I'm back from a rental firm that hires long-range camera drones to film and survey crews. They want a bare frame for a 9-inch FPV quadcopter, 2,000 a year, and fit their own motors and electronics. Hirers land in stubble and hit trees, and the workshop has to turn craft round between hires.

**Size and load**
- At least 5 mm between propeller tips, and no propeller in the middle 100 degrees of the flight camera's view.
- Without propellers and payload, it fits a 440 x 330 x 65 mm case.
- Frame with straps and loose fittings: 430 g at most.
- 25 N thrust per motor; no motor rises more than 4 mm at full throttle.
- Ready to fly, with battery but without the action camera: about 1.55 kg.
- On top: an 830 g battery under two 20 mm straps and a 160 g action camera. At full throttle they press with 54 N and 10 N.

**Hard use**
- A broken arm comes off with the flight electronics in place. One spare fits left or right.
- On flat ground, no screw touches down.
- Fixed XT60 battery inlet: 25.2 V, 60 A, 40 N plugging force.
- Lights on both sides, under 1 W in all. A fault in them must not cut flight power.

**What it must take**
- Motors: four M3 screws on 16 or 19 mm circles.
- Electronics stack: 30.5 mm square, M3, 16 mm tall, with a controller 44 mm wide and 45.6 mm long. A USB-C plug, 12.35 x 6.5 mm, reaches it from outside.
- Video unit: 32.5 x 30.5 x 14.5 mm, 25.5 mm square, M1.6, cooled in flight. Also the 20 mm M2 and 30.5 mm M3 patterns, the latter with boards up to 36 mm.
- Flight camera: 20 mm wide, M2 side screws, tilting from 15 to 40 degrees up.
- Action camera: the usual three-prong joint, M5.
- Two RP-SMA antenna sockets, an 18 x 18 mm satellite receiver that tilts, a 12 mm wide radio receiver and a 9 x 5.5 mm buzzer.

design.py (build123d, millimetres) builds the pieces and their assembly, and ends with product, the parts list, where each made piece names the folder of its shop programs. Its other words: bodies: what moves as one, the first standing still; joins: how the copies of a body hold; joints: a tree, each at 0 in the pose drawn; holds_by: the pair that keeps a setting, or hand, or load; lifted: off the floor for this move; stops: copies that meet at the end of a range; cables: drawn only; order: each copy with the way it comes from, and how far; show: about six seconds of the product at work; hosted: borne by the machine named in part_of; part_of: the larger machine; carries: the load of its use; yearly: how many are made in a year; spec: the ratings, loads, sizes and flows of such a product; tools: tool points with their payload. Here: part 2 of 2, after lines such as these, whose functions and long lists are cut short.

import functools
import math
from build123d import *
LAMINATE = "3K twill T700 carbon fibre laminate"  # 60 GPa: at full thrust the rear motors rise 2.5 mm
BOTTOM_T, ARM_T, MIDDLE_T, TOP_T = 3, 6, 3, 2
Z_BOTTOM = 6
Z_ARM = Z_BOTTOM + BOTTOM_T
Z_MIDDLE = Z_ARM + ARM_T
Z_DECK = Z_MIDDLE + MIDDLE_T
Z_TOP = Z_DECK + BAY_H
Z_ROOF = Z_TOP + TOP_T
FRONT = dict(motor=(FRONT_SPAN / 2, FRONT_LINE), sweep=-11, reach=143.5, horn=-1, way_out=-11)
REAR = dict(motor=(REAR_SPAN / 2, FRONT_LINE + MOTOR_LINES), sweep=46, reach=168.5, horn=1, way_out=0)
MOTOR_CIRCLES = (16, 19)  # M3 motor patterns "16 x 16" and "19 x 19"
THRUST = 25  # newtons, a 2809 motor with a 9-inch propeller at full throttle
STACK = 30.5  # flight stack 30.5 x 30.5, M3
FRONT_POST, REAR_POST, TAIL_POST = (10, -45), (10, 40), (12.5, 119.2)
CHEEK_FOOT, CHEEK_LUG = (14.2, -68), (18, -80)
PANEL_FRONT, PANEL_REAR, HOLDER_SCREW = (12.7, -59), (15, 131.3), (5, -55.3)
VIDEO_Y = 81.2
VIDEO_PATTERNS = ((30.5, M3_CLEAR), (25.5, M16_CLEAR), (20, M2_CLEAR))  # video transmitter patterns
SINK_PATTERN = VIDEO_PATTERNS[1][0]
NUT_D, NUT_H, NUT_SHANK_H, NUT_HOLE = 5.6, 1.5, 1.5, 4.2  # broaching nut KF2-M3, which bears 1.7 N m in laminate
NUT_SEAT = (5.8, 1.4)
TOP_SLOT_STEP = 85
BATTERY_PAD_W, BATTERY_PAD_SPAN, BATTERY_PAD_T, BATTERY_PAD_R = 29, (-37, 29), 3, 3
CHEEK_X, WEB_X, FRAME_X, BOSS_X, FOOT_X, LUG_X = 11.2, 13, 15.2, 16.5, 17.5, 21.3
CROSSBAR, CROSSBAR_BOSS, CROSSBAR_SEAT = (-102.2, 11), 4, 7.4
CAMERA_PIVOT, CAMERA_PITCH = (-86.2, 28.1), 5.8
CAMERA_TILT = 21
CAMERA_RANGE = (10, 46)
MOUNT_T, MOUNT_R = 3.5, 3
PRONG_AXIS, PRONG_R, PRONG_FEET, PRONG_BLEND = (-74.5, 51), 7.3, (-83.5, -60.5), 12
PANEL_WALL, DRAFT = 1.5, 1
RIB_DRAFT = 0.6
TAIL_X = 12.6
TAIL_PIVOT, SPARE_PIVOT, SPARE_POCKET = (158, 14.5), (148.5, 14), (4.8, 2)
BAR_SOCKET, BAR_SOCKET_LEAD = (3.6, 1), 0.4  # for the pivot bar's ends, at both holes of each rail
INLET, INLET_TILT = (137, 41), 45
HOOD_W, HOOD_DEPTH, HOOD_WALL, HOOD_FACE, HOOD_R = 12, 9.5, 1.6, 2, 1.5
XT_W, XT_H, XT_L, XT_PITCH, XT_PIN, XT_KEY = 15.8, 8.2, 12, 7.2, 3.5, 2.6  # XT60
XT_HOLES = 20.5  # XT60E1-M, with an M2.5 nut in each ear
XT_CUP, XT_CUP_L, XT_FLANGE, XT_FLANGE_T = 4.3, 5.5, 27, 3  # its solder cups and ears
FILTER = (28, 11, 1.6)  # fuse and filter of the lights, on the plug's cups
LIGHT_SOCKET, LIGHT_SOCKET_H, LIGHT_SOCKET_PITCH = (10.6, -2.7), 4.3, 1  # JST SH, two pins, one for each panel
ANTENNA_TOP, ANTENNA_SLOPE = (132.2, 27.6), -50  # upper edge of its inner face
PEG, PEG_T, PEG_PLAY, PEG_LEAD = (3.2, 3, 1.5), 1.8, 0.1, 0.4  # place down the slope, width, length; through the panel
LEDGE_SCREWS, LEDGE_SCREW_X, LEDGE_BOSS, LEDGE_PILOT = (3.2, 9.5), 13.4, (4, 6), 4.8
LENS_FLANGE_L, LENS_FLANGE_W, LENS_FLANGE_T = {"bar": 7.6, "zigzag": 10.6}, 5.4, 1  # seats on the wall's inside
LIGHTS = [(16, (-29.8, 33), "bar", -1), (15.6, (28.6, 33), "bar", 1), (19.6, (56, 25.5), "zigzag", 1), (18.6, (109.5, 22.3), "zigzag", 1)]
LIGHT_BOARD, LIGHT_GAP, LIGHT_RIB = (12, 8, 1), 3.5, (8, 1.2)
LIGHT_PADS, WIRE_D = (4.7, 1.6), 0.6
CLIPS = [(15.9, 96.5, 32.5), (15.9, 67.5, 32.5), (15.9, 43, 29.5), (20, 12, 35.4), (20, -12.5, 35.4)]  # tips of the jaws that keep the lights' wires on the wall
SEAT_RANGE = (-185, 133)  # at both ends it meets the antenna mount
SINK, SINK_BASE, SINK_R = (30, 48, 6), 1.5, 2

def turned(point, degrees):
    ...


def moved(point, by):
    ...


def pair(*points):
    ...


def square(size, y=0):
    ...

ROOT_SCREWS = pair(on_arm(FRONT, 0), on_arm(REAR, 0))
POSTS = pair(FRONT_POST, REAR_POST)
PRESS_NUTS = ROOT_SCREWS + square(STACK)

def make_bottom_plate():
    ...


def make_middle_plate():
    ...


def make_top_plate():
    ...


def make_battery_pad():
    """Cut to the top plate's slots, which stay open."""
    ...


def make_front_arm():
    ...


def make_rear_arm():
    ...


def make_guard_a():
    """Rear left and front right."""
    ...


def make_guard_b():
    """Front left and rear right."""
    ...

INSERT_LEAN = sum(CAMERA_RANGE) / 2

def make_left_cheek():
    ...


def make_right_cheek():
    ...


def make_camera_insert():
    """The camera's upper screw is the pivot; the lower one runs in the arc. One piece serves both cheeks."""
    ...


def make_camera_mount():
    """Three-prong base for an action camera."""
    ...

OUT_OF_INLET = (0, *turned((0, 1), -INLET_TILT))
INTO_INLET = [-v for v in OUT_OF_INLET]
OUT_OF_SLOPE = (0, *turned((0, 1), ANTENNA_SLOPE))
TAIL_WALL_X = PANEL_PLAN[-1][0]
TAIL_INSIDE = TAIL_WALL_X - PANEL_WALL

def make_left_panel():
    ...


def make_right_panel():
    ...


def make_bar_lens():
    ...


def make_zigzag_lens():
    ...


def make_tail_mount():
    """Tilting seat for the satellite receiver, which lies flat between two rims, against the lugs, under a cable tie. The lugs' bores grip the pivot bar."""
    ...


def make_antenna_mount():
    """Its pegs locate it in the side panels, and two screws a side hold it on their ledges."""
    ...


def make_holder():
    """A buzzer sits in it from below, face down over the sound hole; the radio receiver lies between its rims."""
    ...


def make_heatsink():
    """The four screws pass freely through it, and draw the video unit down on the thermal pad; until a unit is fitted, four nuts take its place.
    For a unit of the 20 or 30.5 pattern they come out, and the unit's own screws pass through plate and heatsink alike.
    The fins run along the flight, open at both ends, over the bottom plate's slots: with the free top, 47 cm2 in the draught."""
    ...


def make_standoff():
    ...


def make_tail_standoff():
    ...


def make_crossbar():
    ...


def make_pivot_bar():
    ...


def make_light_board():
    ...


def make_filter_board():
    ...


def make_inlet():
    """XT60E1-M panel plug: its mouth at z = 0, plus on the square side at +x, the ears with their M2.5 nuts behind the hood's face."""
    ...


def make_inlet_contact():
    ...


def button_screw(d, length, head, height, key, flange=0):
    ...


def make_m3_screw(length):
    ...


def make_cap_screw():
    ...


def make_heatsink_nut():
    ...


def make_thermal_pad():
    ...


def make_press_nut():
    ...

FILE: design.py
# ================================================================ places
def from_below(places, z):
    return [Location((x, y, z), (180, 0, 0)) for x, y in places]


def from_above(places, z):
    return [Location((x, y, z)) for x, y in places]


def outward(x, at, hand, lean=0):
    """On a wall at x, the piece's z pointing out of the craft and its x aft, turned up by lean."""
    return Plane((hand * x, *at), (0, *turned((1, 0), lean)), (hand, 0, 0)).location


def at_motor(arm, hand, z=0):
    return Location((hand * arm["motor"][0], arm["motor"][1], z), (0, 0, arm["sweep"] if hand > 0 else 180 - arm["sweep"]))


HANDS = (1, -1)
TURNED_OVER = Location((0, 0, ARM_T), (180, 0, 0))
INLET_PLACE = Location((0, *INLET), (-INLET_TILT, 0, 0))
FILTER_PLACE = INLET_PLACE * Location((0, 0, -XT_L), (180, 0, 0))
CAMERA_LOWER = moved(turned((0, -CAMERA_PITCH), -CAMERA_TILT), CAMERA_PIVOT)
ANTENNA_PLACE = Location((0, *ANTENNA_TOP), (ANTENNA_SLOPE, 0, 0))
LIGHT_PLACES = [outward(x - PANEL_WALL - LIGHT_GAP - LIGHT_BOARD[2], at, hand) for hand in HANDS for x, at, *_ in LIGHTS]
LENS_PLACES = {name: [outward(lean * hand * (x - PANEL_WALL - LENS_FLANGE_T / 2), at, lean) for hand in HANDS for x, at, kind, lean in LIGHTS if kind == name] for name in LENS_FLANGE_L}
INLET_SEAT = (XT_HOLES / 2 - TAIL_INSIDE) * math.tan(math.radians(RIB_DRAFT))

if __name__ == "__main__":
    front_arm, rear_arm, guard_a, guard_b = make_front_arm(), make_rear_arm(), make_guard_a(), make_guard_b()
    insert, standoff, tail_standoff, press_nut = make_camera_insert(), make_standoff(), make_tail_standoff(), make_press_nut()
    bar_lens, zigzag_lens, light_board = make_bar_lens(), make_zigzag_lens(), make_light_board()
    m3 = {length: make_m3_screw(length) for length in (8, 10, 12, 16, 30)}
    flanged, inlet_screw = button_screw(3, 10, 5.2, 1.65, 2, flange=6.9), button_screw(2.5, 5, 4.7, 1.4, 1.5)
    camera_screw, pivot_screw, tapping, antenna_screw = (button_screw(2, length, 3.8, height, 1.3) for length, height in ((5, 1.3), (8, 1.3), (8, 1.65), (6, 1.65)))
    cap_screw, heatsink_nut, contact, battery_pad = make_cap_screw(), make_heatsink_nut(), make_inlet_contact(), make_battery_pad()
    assembly = Compound(children=[
        Location((0, 0, Z_BOTTOM)) * make_bottom_plate(),  # Bottom plate-1
        Location((0, 0, Z_MIDDLE)) * make_middle_plate(),  # Middle plate-1
        Location((0, 0, Z_TOP)) * make_top_plate(),  # Top plate-1
        *[Location((0, step, Z_ROOF)) * battery_pad for step in (0, TOP_SLOT_STEP)],  # Battery pad
        at_motor(FRONT, 1, Z_ARM) * front_arm,  # Front arm-1
        at_motor(FRONT, -1, Z_ARM) * TURNED_OVER * front_arm,  # Front arm-2
        at_motor(REAR, 1, Z_ARM) * rear_arm,  # Rear arm-1
        at_motor(REAR, -1, Z_ARM) * TURNED_OVER * rear_arm,  # Rear arm-2
        at_motor(REAR, 1) * guard_a,  # Guard A-1
        at_motor(FRONT, -1) * guard_a,  # Guard A-2
        at_motor(FRONT, 1) * guard_b,  # Guard B-1
        at_motor(REAR, -1) * guard_b,  # Guard B-2
        Location() * make_left_cheek(),  # Left cheek-1
        Location() * make_right_cheek(),  # Right cheek-1
        outward(-CHEEK_X, CROSSBAR, 1) * make_crossbar(),  # Crossbar-1
        outward(CHEEK_X, CAMERA_PIVOT, 1, -INSERT_LEAN) * insert,  # Camera insert-1
        outward(CHEEK_X, CAMERA_PIVOT, -1, 180 - INSERT_LEAN) * insert,  # Camera insert-2
        Location() * make_camera_mount(),  # Camera mount-1
        Location() * make_left_panel(),  # Left panel-1
        Location() * make_right_panel(),  # Right panel-1
        *[place * bar_lens for place in LENS_PLACES["bar"]],  # Bar lens
        *[place * zigzag_lens for place in LENS_PLACES["zigzag"]],  # Zigzag lens
        *[place * light_board for place in LIGHT_PLACES],  # Light board
        Location((0, *TAIL_PIVOT)) * make_tail_mount(),  # Tail mount-1
        outward(-TAIL_X - BAR_SOCKET[1], TAIL_PIVOT, 1) * make_pivot_bar(),  # Pivot bar-1
        Location((0, 0, Z_DECK)) * make_holder(),  # Receiver holder-1
        Location((0, VIDEO_Y, Z_ARM)) * make_heatsink(),  # Heatsink-1
        Location((0, VIDEO_Y, Z_ARM + SINK[2])) * make_thermal_pad(),  # Thermal pad-1
        INLET_PLACE * make_inlet(),  # Battery inlet-1
        *[INLET_PLACE * Location((hand * XT_PITCH / 2, 0, 0)) * contact for hand in HANDS],  # Inlet contact
        ANTENNA_PLACE * make_antenna_mount(),  # Antenna mount-1
        FILTER_PLACE * make_filter_board(),  # Filter board-1
        *[place * standoff for place in from_above(POSTS, Z_DECK)],  # Standoff
        *[place * tail_standoff for place in from_above(pair(TAIL_POST), Z_ARM)],  # Tail standoff
        *[place * press_nut for place in from_above(PRESS_NUTS, Z_DECK - NUT_SEAT[1])],  # Press nut
        *[place * m3[12] for place in from_below(ROOT_SCREWS, Z_BOTTOM)],  # Outer root screw
        *[place * m3[16] for place in from_below(POSTS, Z_BOTTOM)],  # Inner root screw
        *[place * m3[30] for place in from_below(square(STACK), Z_BOTTOM)],  # Stack screw
        *[place * m3[8] for place in from_below(pair(TAIL_POST), Z_BOTTOM) + from_below(pair(CHEEK_FOOT), Z_MIDDLE) + from_above(pair(REAR_POST, TAIL_POST), Z_ROOF)],  # Plate screw
        *[outward(BOSS_X, CROSSBAR, hand) * m3[10] for hand in HANDS],  # Crossbar screw
        *[place * flanged for place in from_above(pair(CHEEK_LUG, FRONT_POST), Z_ROOF + MOUNT_T)],  # Mount screw
        *[outward(WEB_X, at, hand) * camera_screw for at in (CAMERA_PIVOT, CAMERA_LOWER) for hand in HANDS],  # Camera screw
        *[outward(TAIL_WALL_X, TAIL_PIVOT, hand) * pivot_screw for hand in HANDS],  # Pivot screw
        *[place * tapping for place in from_below(pair(PANEL_FRONT, HOLDER_SCREW), Z_MIDDLE) + from_below(pair(PANEL_REAR), Z_BOTTOM)],  # Tapping screw
        *[ANTENNA_PLACE * Location((hand * LEDGE_SCREW_X, at, PEG_T)) * antenna_screw for hand in HANDS for at in LEDGE_SCREWS],  # Antenna screw
        *[INLET_PLACE * Location((hand * XT_HOLES / 2, 0, INLET_SEAT)) * inlet_screw for hand in HANDS],  # Inlet screw
        *[place * cap_screw for place in from_below(square(SINK_PATTERN, VIDEO_Y), Z_BOTTOM)],  # Heatsink screw
        *[place * heatsink_nut for place in from_above(square(SINK_PATTERN, VIDEO_Y), Z_ARM + SINK[2])],  # Heatsink nut
    ])


# ================================================================ product
def made(folder, material, finish):
    return {"folder": folder, "material": material, "finish": finish}


def male(d, pitch, length):
    return [{"male": True, "d": d, "pitch": pitch, "from": [0, 0, 0], "to": [0, 0, -length]}]


CARBON, DARK, RED, BLACK_ALLOY, STEEL = "#555555 plastic", "#3c3c3c plastic", "#f5222a plastic", "#383838 anodised", "zinc steel"

XT60 = "XT60E1-M panel plug, male, 60 A 30 V"
UP, DOWN, LEFT, RIGHT = [0, 0, 1], [0, 0, -1], [1, 0, 0], [-1, 0, 0]


def copies(name, *numbers):
    return [f"{name}-{n}" for n in numbers]


def put(names, way, travel):
    return {"put": names, "from": way, "travel": travel}


def panel_group(name, first, inward):
    bars, zigzags, boards = (copies(piece, *range(first * n + 1, (first + 1) * n + 1)) for piece, n in (("Bar lens", 2), ("Zigzag lens", 2), ("Light board", 4)))
    return {"group": name.lower(), "steps": [{"put": [f"{name}-1"]}, put(bars + zigzags, inward, 20), put(boards, inward, 20)]}


def way_out(arm, hand):
    x, y = turned((1, 0), arm["way_out"])
    return [hand * x, y, 0]


def spot(place, x, y, z):
    return [round(v, 2) for v in (place * Location((x, y, z))).position]


def lead(d, finish, *points):
    return {"d": d, "finish": finish, "through": [["frame", list(at), list(way)] for at, way in points]}


AHEAD = (0, -1, 0)


def in_clip(k):
    x, y, z = CLIPS[k]
    return ((x + WIRE_D, y, z), AHEAD)


# The left pair's way along the wall, from each board to the next one ahead: outside the tail standoff, above the knock-out, outside the rear standoff, over the USB window
WIRE_WAYS = [
    [((13.5, 124, 23.5), (1, -0.5, -0.3)), ((16.4, 119.2, 22.3), AHEAD)],
    [((16.4, 101.5, 26.5), (0, -0.4, 1)), in_clip(0), ((15.5, 90.5, 32.5), AHEAD), ((15.5, 71, 32.5), AHEAD), in_clip(1), ((17, 63.8, 28.5), (0, -0.4, -1))],
    [((16.5, 47.5, 27), (0, -1, 0.5)), in_clip(2), ((15, 36.5, 32.5), (-0.7, -1, 0.2))],
    [((14.5, 20.3, 34.5), (1, -0.9, 0.2)), ((18.8, 16.6, 35.4), (1, -0.9, 0)), in_clip(3), ((20.4, 5.5, 36.5), AHEAD), ((20.4, -6, 36.5), AHEAD), in_clip(4), ((18.8, -17.6, 35.4), (-1, -1, 0)), ((15, -21.2, 34.5), (-1, -1, -0.2))],
]


def light_leads(hand, pole, colour):
    """One core, from the filter board through the four light boards of one side, tail first. Plus is on each board's own +y."""
    first = 0 if hand > 0 else len(LIGHTS)
    pads = [[spot(place, end * LIGHT_PADS[0], pole * LIGHT_PADS[1], LIGHT_BOARD[2]) for end in (1, -1)] for place in LIGHT_PLACES[first : first + len(LIGHTS)][::-1]]
    feed = spot(FILTER_PLACE, hand * LIGHT_SOCKET[0] + pole * LIGHT_SOCKET_PITCH / 2, LIGHT_SOCKET[1], FILTER[2] + LIGHT_SOCKET_H)
    starts = [(feed, INTO_INLET), *((front, (hand, 0, 0)) for _, front in pads)]

    def beside(at, way):
        y, z = turned((0, hand * pole * WIRE_D / 2), math.degrees(math.atan2(-way[2], -way[1])))
        return ([round(v, 2) for v in (hand * at[0], at[1] + y, at[2] + z)], (hand * way[0], *way[1:]))

    return [lead(WIRE_D, colour, start, *(beside(*point) for point in way), (rear, (-hand, 0, 0))) for start, way, (rear, _) in zip(starts, WIRE_WAYS, pads)]


product = {
    "name": "Chimera9 long-range FPV quadcopter frame",
    "part_of": "FPV quadcopter",  # sold without motors, propellers, flight electronics and cameras
    "yearly": 2000,
    "pieces": {
        "Bottom plate": made("bottom_plate", LAMINATE, CARBON),
        "Middle plate": made("middle_plate", LAMINATE, CARBON),
        "Top plate": made("top_plate", LAMINATE, CARBON),
        "Battery pad": made("battery_pad", "rubber EPDM", "#484848 plastic"),
        "Front arm": made("front_arm", LAMINATE, CARBON),
        "Rear arm": made("rear_arm", LAMINATE, CARBON),
        "Guard A": made("guard_a", "TPU", RED),
        "Guard B": made("guard_b", "TPU", RED),
        "Left cheek": made("left_cheek", "aluminium 7075-T6", BLACK_ALLOY),
        "Right cheek": made("right_cheek", "aluminium 7075-T6", BLACK_ALLOY),
        "Crossbar": made("crossbar", "aluminium 6061-T6", "aluminium"),
        "Camera insert": made("camera_insert", "TPU", DARK),
        "Camera mount": made("camera_mount", "TPU", DARK),
        "Left panel": made("left_panel", "PC-ABS", DARK),
        "Right panel": made("right_panel", "PC-ABS", DARK),
        "Bar lens": made("bar_lens", "PC", "white plastic"),
        "Zigzag lens": made("zigzag_lens", "PC", "white plastic"),
        "Light board": made("light_board", "FR4", "white plastic"),
        "Tail mount": made("tail_mount", "TPU", DARK),
        "Pivot bar": made("pivot_bar", "aluminium 6061-T6", "aluminium"),
        "Antenna mount": made("antenna_mount", "TPU", DARK),
        "Receiver holder": made("receiver_holder", "TPU", DARK),
        "Heatsink": made("heatsink", "aluminium 6061-T6", BLACK_ALLOY),
        "Filter board": made("filter_board", "FR4", "black plastic"),
        "Standoff": made("standoff", "aluminium 6061-T6", BLACK_ALLOY),
        "Tail standoff": made("tail_standoff", "aluminium 6061-T6", BLACK_ALLOY),
        "Inlet contact": {"bought": XT60, "finish": "gold", "material": "brass", "grams": 1.5},
        "Battery inlet": {"bought": XT60, "finish": "black plastic", "material": "PA6", "grams": 3,
                          "threads": [{"male": False, "d": 2.5, "pitch": 0.45, "from": [x, 0, -HOOD_FACE], "to": [x, 0, -HOOD_FACE - XT_FLANGE_T]} for x in (XT_HOLES / 2, -XT_HOLES / 2)]},
        "Thermal pad": {"bought": "thermal pad 30 x 16 x 0.5, self-adhesive, 3 W/mK", "finish": "grey rubber", "material": "silicone", "grams": 0.6},
        "Press nut": {"bought": "knurled broaching nut KF2-M3", "material": "steel", "finish": STEEL, "threads": [{"male": False, "d": 3, "pitch": 0.5, "from": [0, 0, NUT_H], "to": [0, 0, -NUT_SHANK_H]}]},
        "Outer root screw": {"bought": "ISO7380 M3x12", "finish": STEEL},
        "Inner root screw": {"bought": "ISO7380 M3x16", "finish": STEEL},
        "Stack screw": {"bought": "ISO7380 M3x30", "finish": STEEL},
        "Plate screw": {"bought": "ISO7380 M3x8", "finish": STEEL},
        "Crossbar screw": {"bought": "ISO7380 M3x10", "finish": STEEL},
        "Mount screw": {"bought": "flanged button head screw M3x10", "material": "steel", "finish": STEEL, "threads": male(3, 0.5, 10)},
        "Camera screw": {"bought": "button head screw M2x5", "material": "steel", "finish": STEEL, "threads": male(2, 0.4, 5), "hosted": True},
        "Pivot screw": {"bought": "button head screw M2x8", "material": "steel", "finish": STEEL, "threads": male(2, 0.4, 8)},
        "Tapping screw": {"bought": "TAPPING 2x8"},
        "Antenna screw": {"bought": "TAPPING 2x6", "finish": "blackened steel"},
        "Inlet screw": {"bought": "ISO7380 M2.5x5", "finish": STEEL},
        "Heatsink screw": {"bought": "ISO4762 M1.6x12", "finish": STEEL},
        "Heatsink nut": {"bought": "ISO4032 M1.6", "finish": STEEL},
    },
    "bodies": {"frame": ["Bottom plate-1"], "tail mount": ["Tail mount-1"], "camera screws": copies("Camera screw", 1, 2, 3, 4)},
    "joins": [
        *([nut, "Middle plate-1", "press"] for nut in copies("Press nut", *range(1, 9))),
        ["Guard A-1", "Rear arm-1", "snap"], ["Guard A-2", "Front arm-2", "snap"], ["Guard B-1", "Front arm-1", "snap"], ["Guard B-2", "Rear arm-2", "snap"],
        ["Camera insert-1", "Left cheek-1", "press"], ["Camera insert-2", "Right cheek-1", "press"],
        *([f"{piece}-{k + 1}", "Left panel-1" if k < n else "Right panel-1", "glue"] for piece, n in (("Bar lens", 2), ("Zigzag lens", 2), ("Light board", 4)) for k in range(2 * n)),
        *([pad, "Top plate-1", "glue"] for pad in copies("Battery pad", 1, 2)), ["Thermal pad-1", "Heatsink-1", "glue"],
        *([contact, "Battery inlet-1", "press"] for contact in copies("Inlet contact", 1, 2)),  # moulded into the plug as it is sold
        *([contact, "Filter board-1", "solder"] for contact in copies("Inlet contact", 1, 2)),
    ],
    "joints": [
        {"name": "tail tilt", "type": "hinge", "on": "frame", "moves": "tail mount", "at": [0, *TAIL_PIVOT], "axis": LEFT, "range": list(SEAT_RANGE), "lifted": True, "holds_by": ["Tail mount-1", "Pivot bar-1"]},
        {"name": "camera tilt", "type": "hinge", "on": "frame", "moves": "camera screws", "at": [0, *CAMERA_PIVOT], "axis": RIGHT, "range": [a - CAMERA_TILT for a in CAMERA_RANGE],
         "hosted": True, "holds_by": ["Camera screw-3", "Camera insert-1"]},
    ],
    "stops": [*({"joint": "camera tilt", "at": a - CAMERA_TILT, "between": ["Camera screw-3", "Camera insert-1"]} for a in CAMERA_RANGE),
              *({"joint": "tail tilt", "at": a, "between": ["Tail mount-1", "Antenna mount-1"]} for a in SEAT_RANGE)],
    # Battery rail: six cells, 22.2 V (25.2 V full), 60 A, in at the XT60 inlet. As on all such craft, this rail has no fuse.
    #   The two 12 AWG leads of the buyer's speed controller are soldered into the cups; that controller's own 1000 uF capacitor takes the motors' spikes.
    # Lights rail: 25.2 V, 20 mA, from the filter board, where a 200 mA fuse lies ahead of every other part; two 30 AWG cores a side through four light boards
    #   Each side's boards are wired into a string on the bench; its cores are pressed into the panel's clips, and plugged in as the shell closes.
    # Motors, their controller and the sensors are the buyer's; the radio disarms them, and the battery's plug is the main switch.
    "cables": [c for hand in HANDS for pole, colour in ((1, "red rubber"), (-1, "black rubber")) for c in light_leads(hand, pole, colour)],
    # Low-strength threadlocker goes on the screws of standoffs, crossbar and cheeks only. It cracks PC-ABS: inlet, pivot, antenna and tapping screws go in dry, at 0.08 N m.
    # The screws of press nuts, heatsink and camera, which the buyer undoes, go in dry too.
    "order": [
        {"put": ["Bottom plate-1"]},
        # The stack screws tie deck and bottom plate, half a turn slack; each arm slides in between them until its slot and its root butt
        {"group": "deck", "steps": [{"put": ["Middle plate-1"]}, put(copies("Press nut", *range(1, 9)), UP, 10), put(["Receiver holder-1"], UP, 15), put(copies("Tapping screw", 3, 4), DOWN, 12)]},
        put(["@deck"], UP, 20),
        put(copies("Stack screw", 1, 2, 3, 4), DOWN, 35),
        *(step for name, arm, first in (("Rear arm", REAR, 3), ("Front arm", FRONT, 1)) for k, hand in enumerate(HANDS)
          for step in (put([f"{name}-{k + 1}"], way_out(arm, hand), 60), put([f"Outer root screw-{first + k}"], DOWN, 20))),
        # Standoffs and heatsink go over screws that stand up from the plates, and find their places by them
        put(copies("Inner root screw", 1, 2, 3, 4) + copies("Plate screw", 1, 2), DOWN, 20),
        put(copies("Standoff", 1, 2, 3, 4) + copies("Tail standoff", 1, 2), UP, 30),
        put(copies("Heatsink screw", 1, 2, 3, 4), DOWN, 15),
        put(["Heatsink-1"], UP, 15),
        put(copies("Heatsink nut", 1, 2, 3, 4), UP, 10),
        put(["Thermal pad-1"], UP, 10),
        {"group": "left cheek", "steps": [{"put": ["Left cheek-1"]}, put(["Camera insert-1"], RIGHT, 10), put(copies("Camera screw", 1, 3), LEFT, 15), put(["Crossbar-1"], RIGHT, 10), put(["Crossbar screw-1"], LEFT, 15)]},
        {"group": "right cheek", "steps": [{"put": ["Right cheek-1"]}, put(["Camera insert-2"], LEFT, 10), put(copies("Camera screw", 2, 4), RIGHT, 15)]},
        put(["@left cheek"], UP, 40), put(["@right cheek"], UP, 40),
        put(["Crossbar screw-2"], RIGHT, 15),
        put(copies("Plate screw", 3, 4), DOWN, 15),
        panel_group("Left panel", 0, RIGHT),
        panel_group("Right panel", 1, LEFT),
        {"group": "inlet", "steps": [{"put": ["Battery inlet-1", *copies("Inlet contact", 1, 2)]}, put(["Filter board-1"], INTO_INLET, 12)]},
        {"group": "tail", "steps": [{"put": ["Tail mount-1"]}, put(["Pivot bar-1"], LEFT, 30)]},
        {"group": "shell", "steps": [
            {"put": ["@left panel"]}, put(["@inlet"], RIGHT, 30), put(["Inlet screw-1"], OUT_OF_INLET, 12), put(["Antenna mount-1"], RIGHT, 30), put(copies("Antenna screw", 1, 2), OUT_OF_SLOPE, 12),
            put(["@tail"], RIGHT, 20), put(["Pivot screw-1"], LEFT, 15),
            put(["@right panel"], RIGHT, 30), put(["Inlet screw-2"], OUT_OF_INLET, 12), put(copies("Antenna screw", 3, 4), OUT_OF_SLOPE, 12), put(["Pivot screw-2"], RIGHT, 15)]},
        put(["@shell"], UP, 45),
        put(copies("Tapping screw", 1, 2, 5, 6), DOWN, 15),
        put(["Top plate-1"], UP, 20),
        put(copies("Plate screw", 5, 6, 7, 8), UP, 15),
        put(copies("Battery pad", 1, 2), UP, 10),
        put(["Camera mount-1"], UP, 15),
        put(copies("Mount screw", 1, 2, 3, 4), UP, 20),
        put(copies("Guard A", 1, 2) + copies("Guard B", 1, 2), DOWN, 15),
    ],
    "show": [
        {"move": {"camera tilt": 25, "tail tilt": 90}, "seconds": 1.5},
        {"light": True, "seconds": 1},
        {"move": {"camera tilt": -11, "tail tilt": -20}, "seconds": 2},
        {"move": {"camera tilt": 0, "tail tilt": 0}, "seconds": 1.5},
    ],
    "tools": [{"on": "Top plate-1", "at": [0, 40, Z_ROOF + BATTERY_PAD_T], "payload_kg": 0.83}, {"on": "Camera mount-1", "at": [0, *PRONG_AXIS], "payload_kg": 0.16}],
    "carries": [{"on": copies("Battery pad", 1, 2), "newtons": 8.3}, {"on": ["Camera mount-1"], "newtons": 1.6}],
    "spec": {
        "grams": 415.9,
        "volts": 25.2,
        "mates": [["Front arm-1", f"PCD {d}"] for d in MOTOR_CIRCLES] + [["Middle plate-1", f"holes {STACK}"]] + [["Bottom plate-1", f"holes {size}"] for size, _ in VIDEO_PATTERNS],
        "loads": [*({"on": f"{name}-1", "newtons": THRUST, "way": UP, "at": [*arm["motor"], Z_MIDDLE]} for name, arm in (("Front arm", FRONT), ("Rear arm", REAR))),
                  {"on": "Top plate-1", "newtons": 54, "way": DOWN, "at": [0, 40, Z_ROOF]}, {"on": "Camera mount-1", "newtons": 10, "way": DOWN, "at": [0, *PRONG_AXIS]},
                  {"on": "Battery inlet-1", "newtons": 40, "way": INTO_INLET, "at": [0, *INLET]}],
    },
}
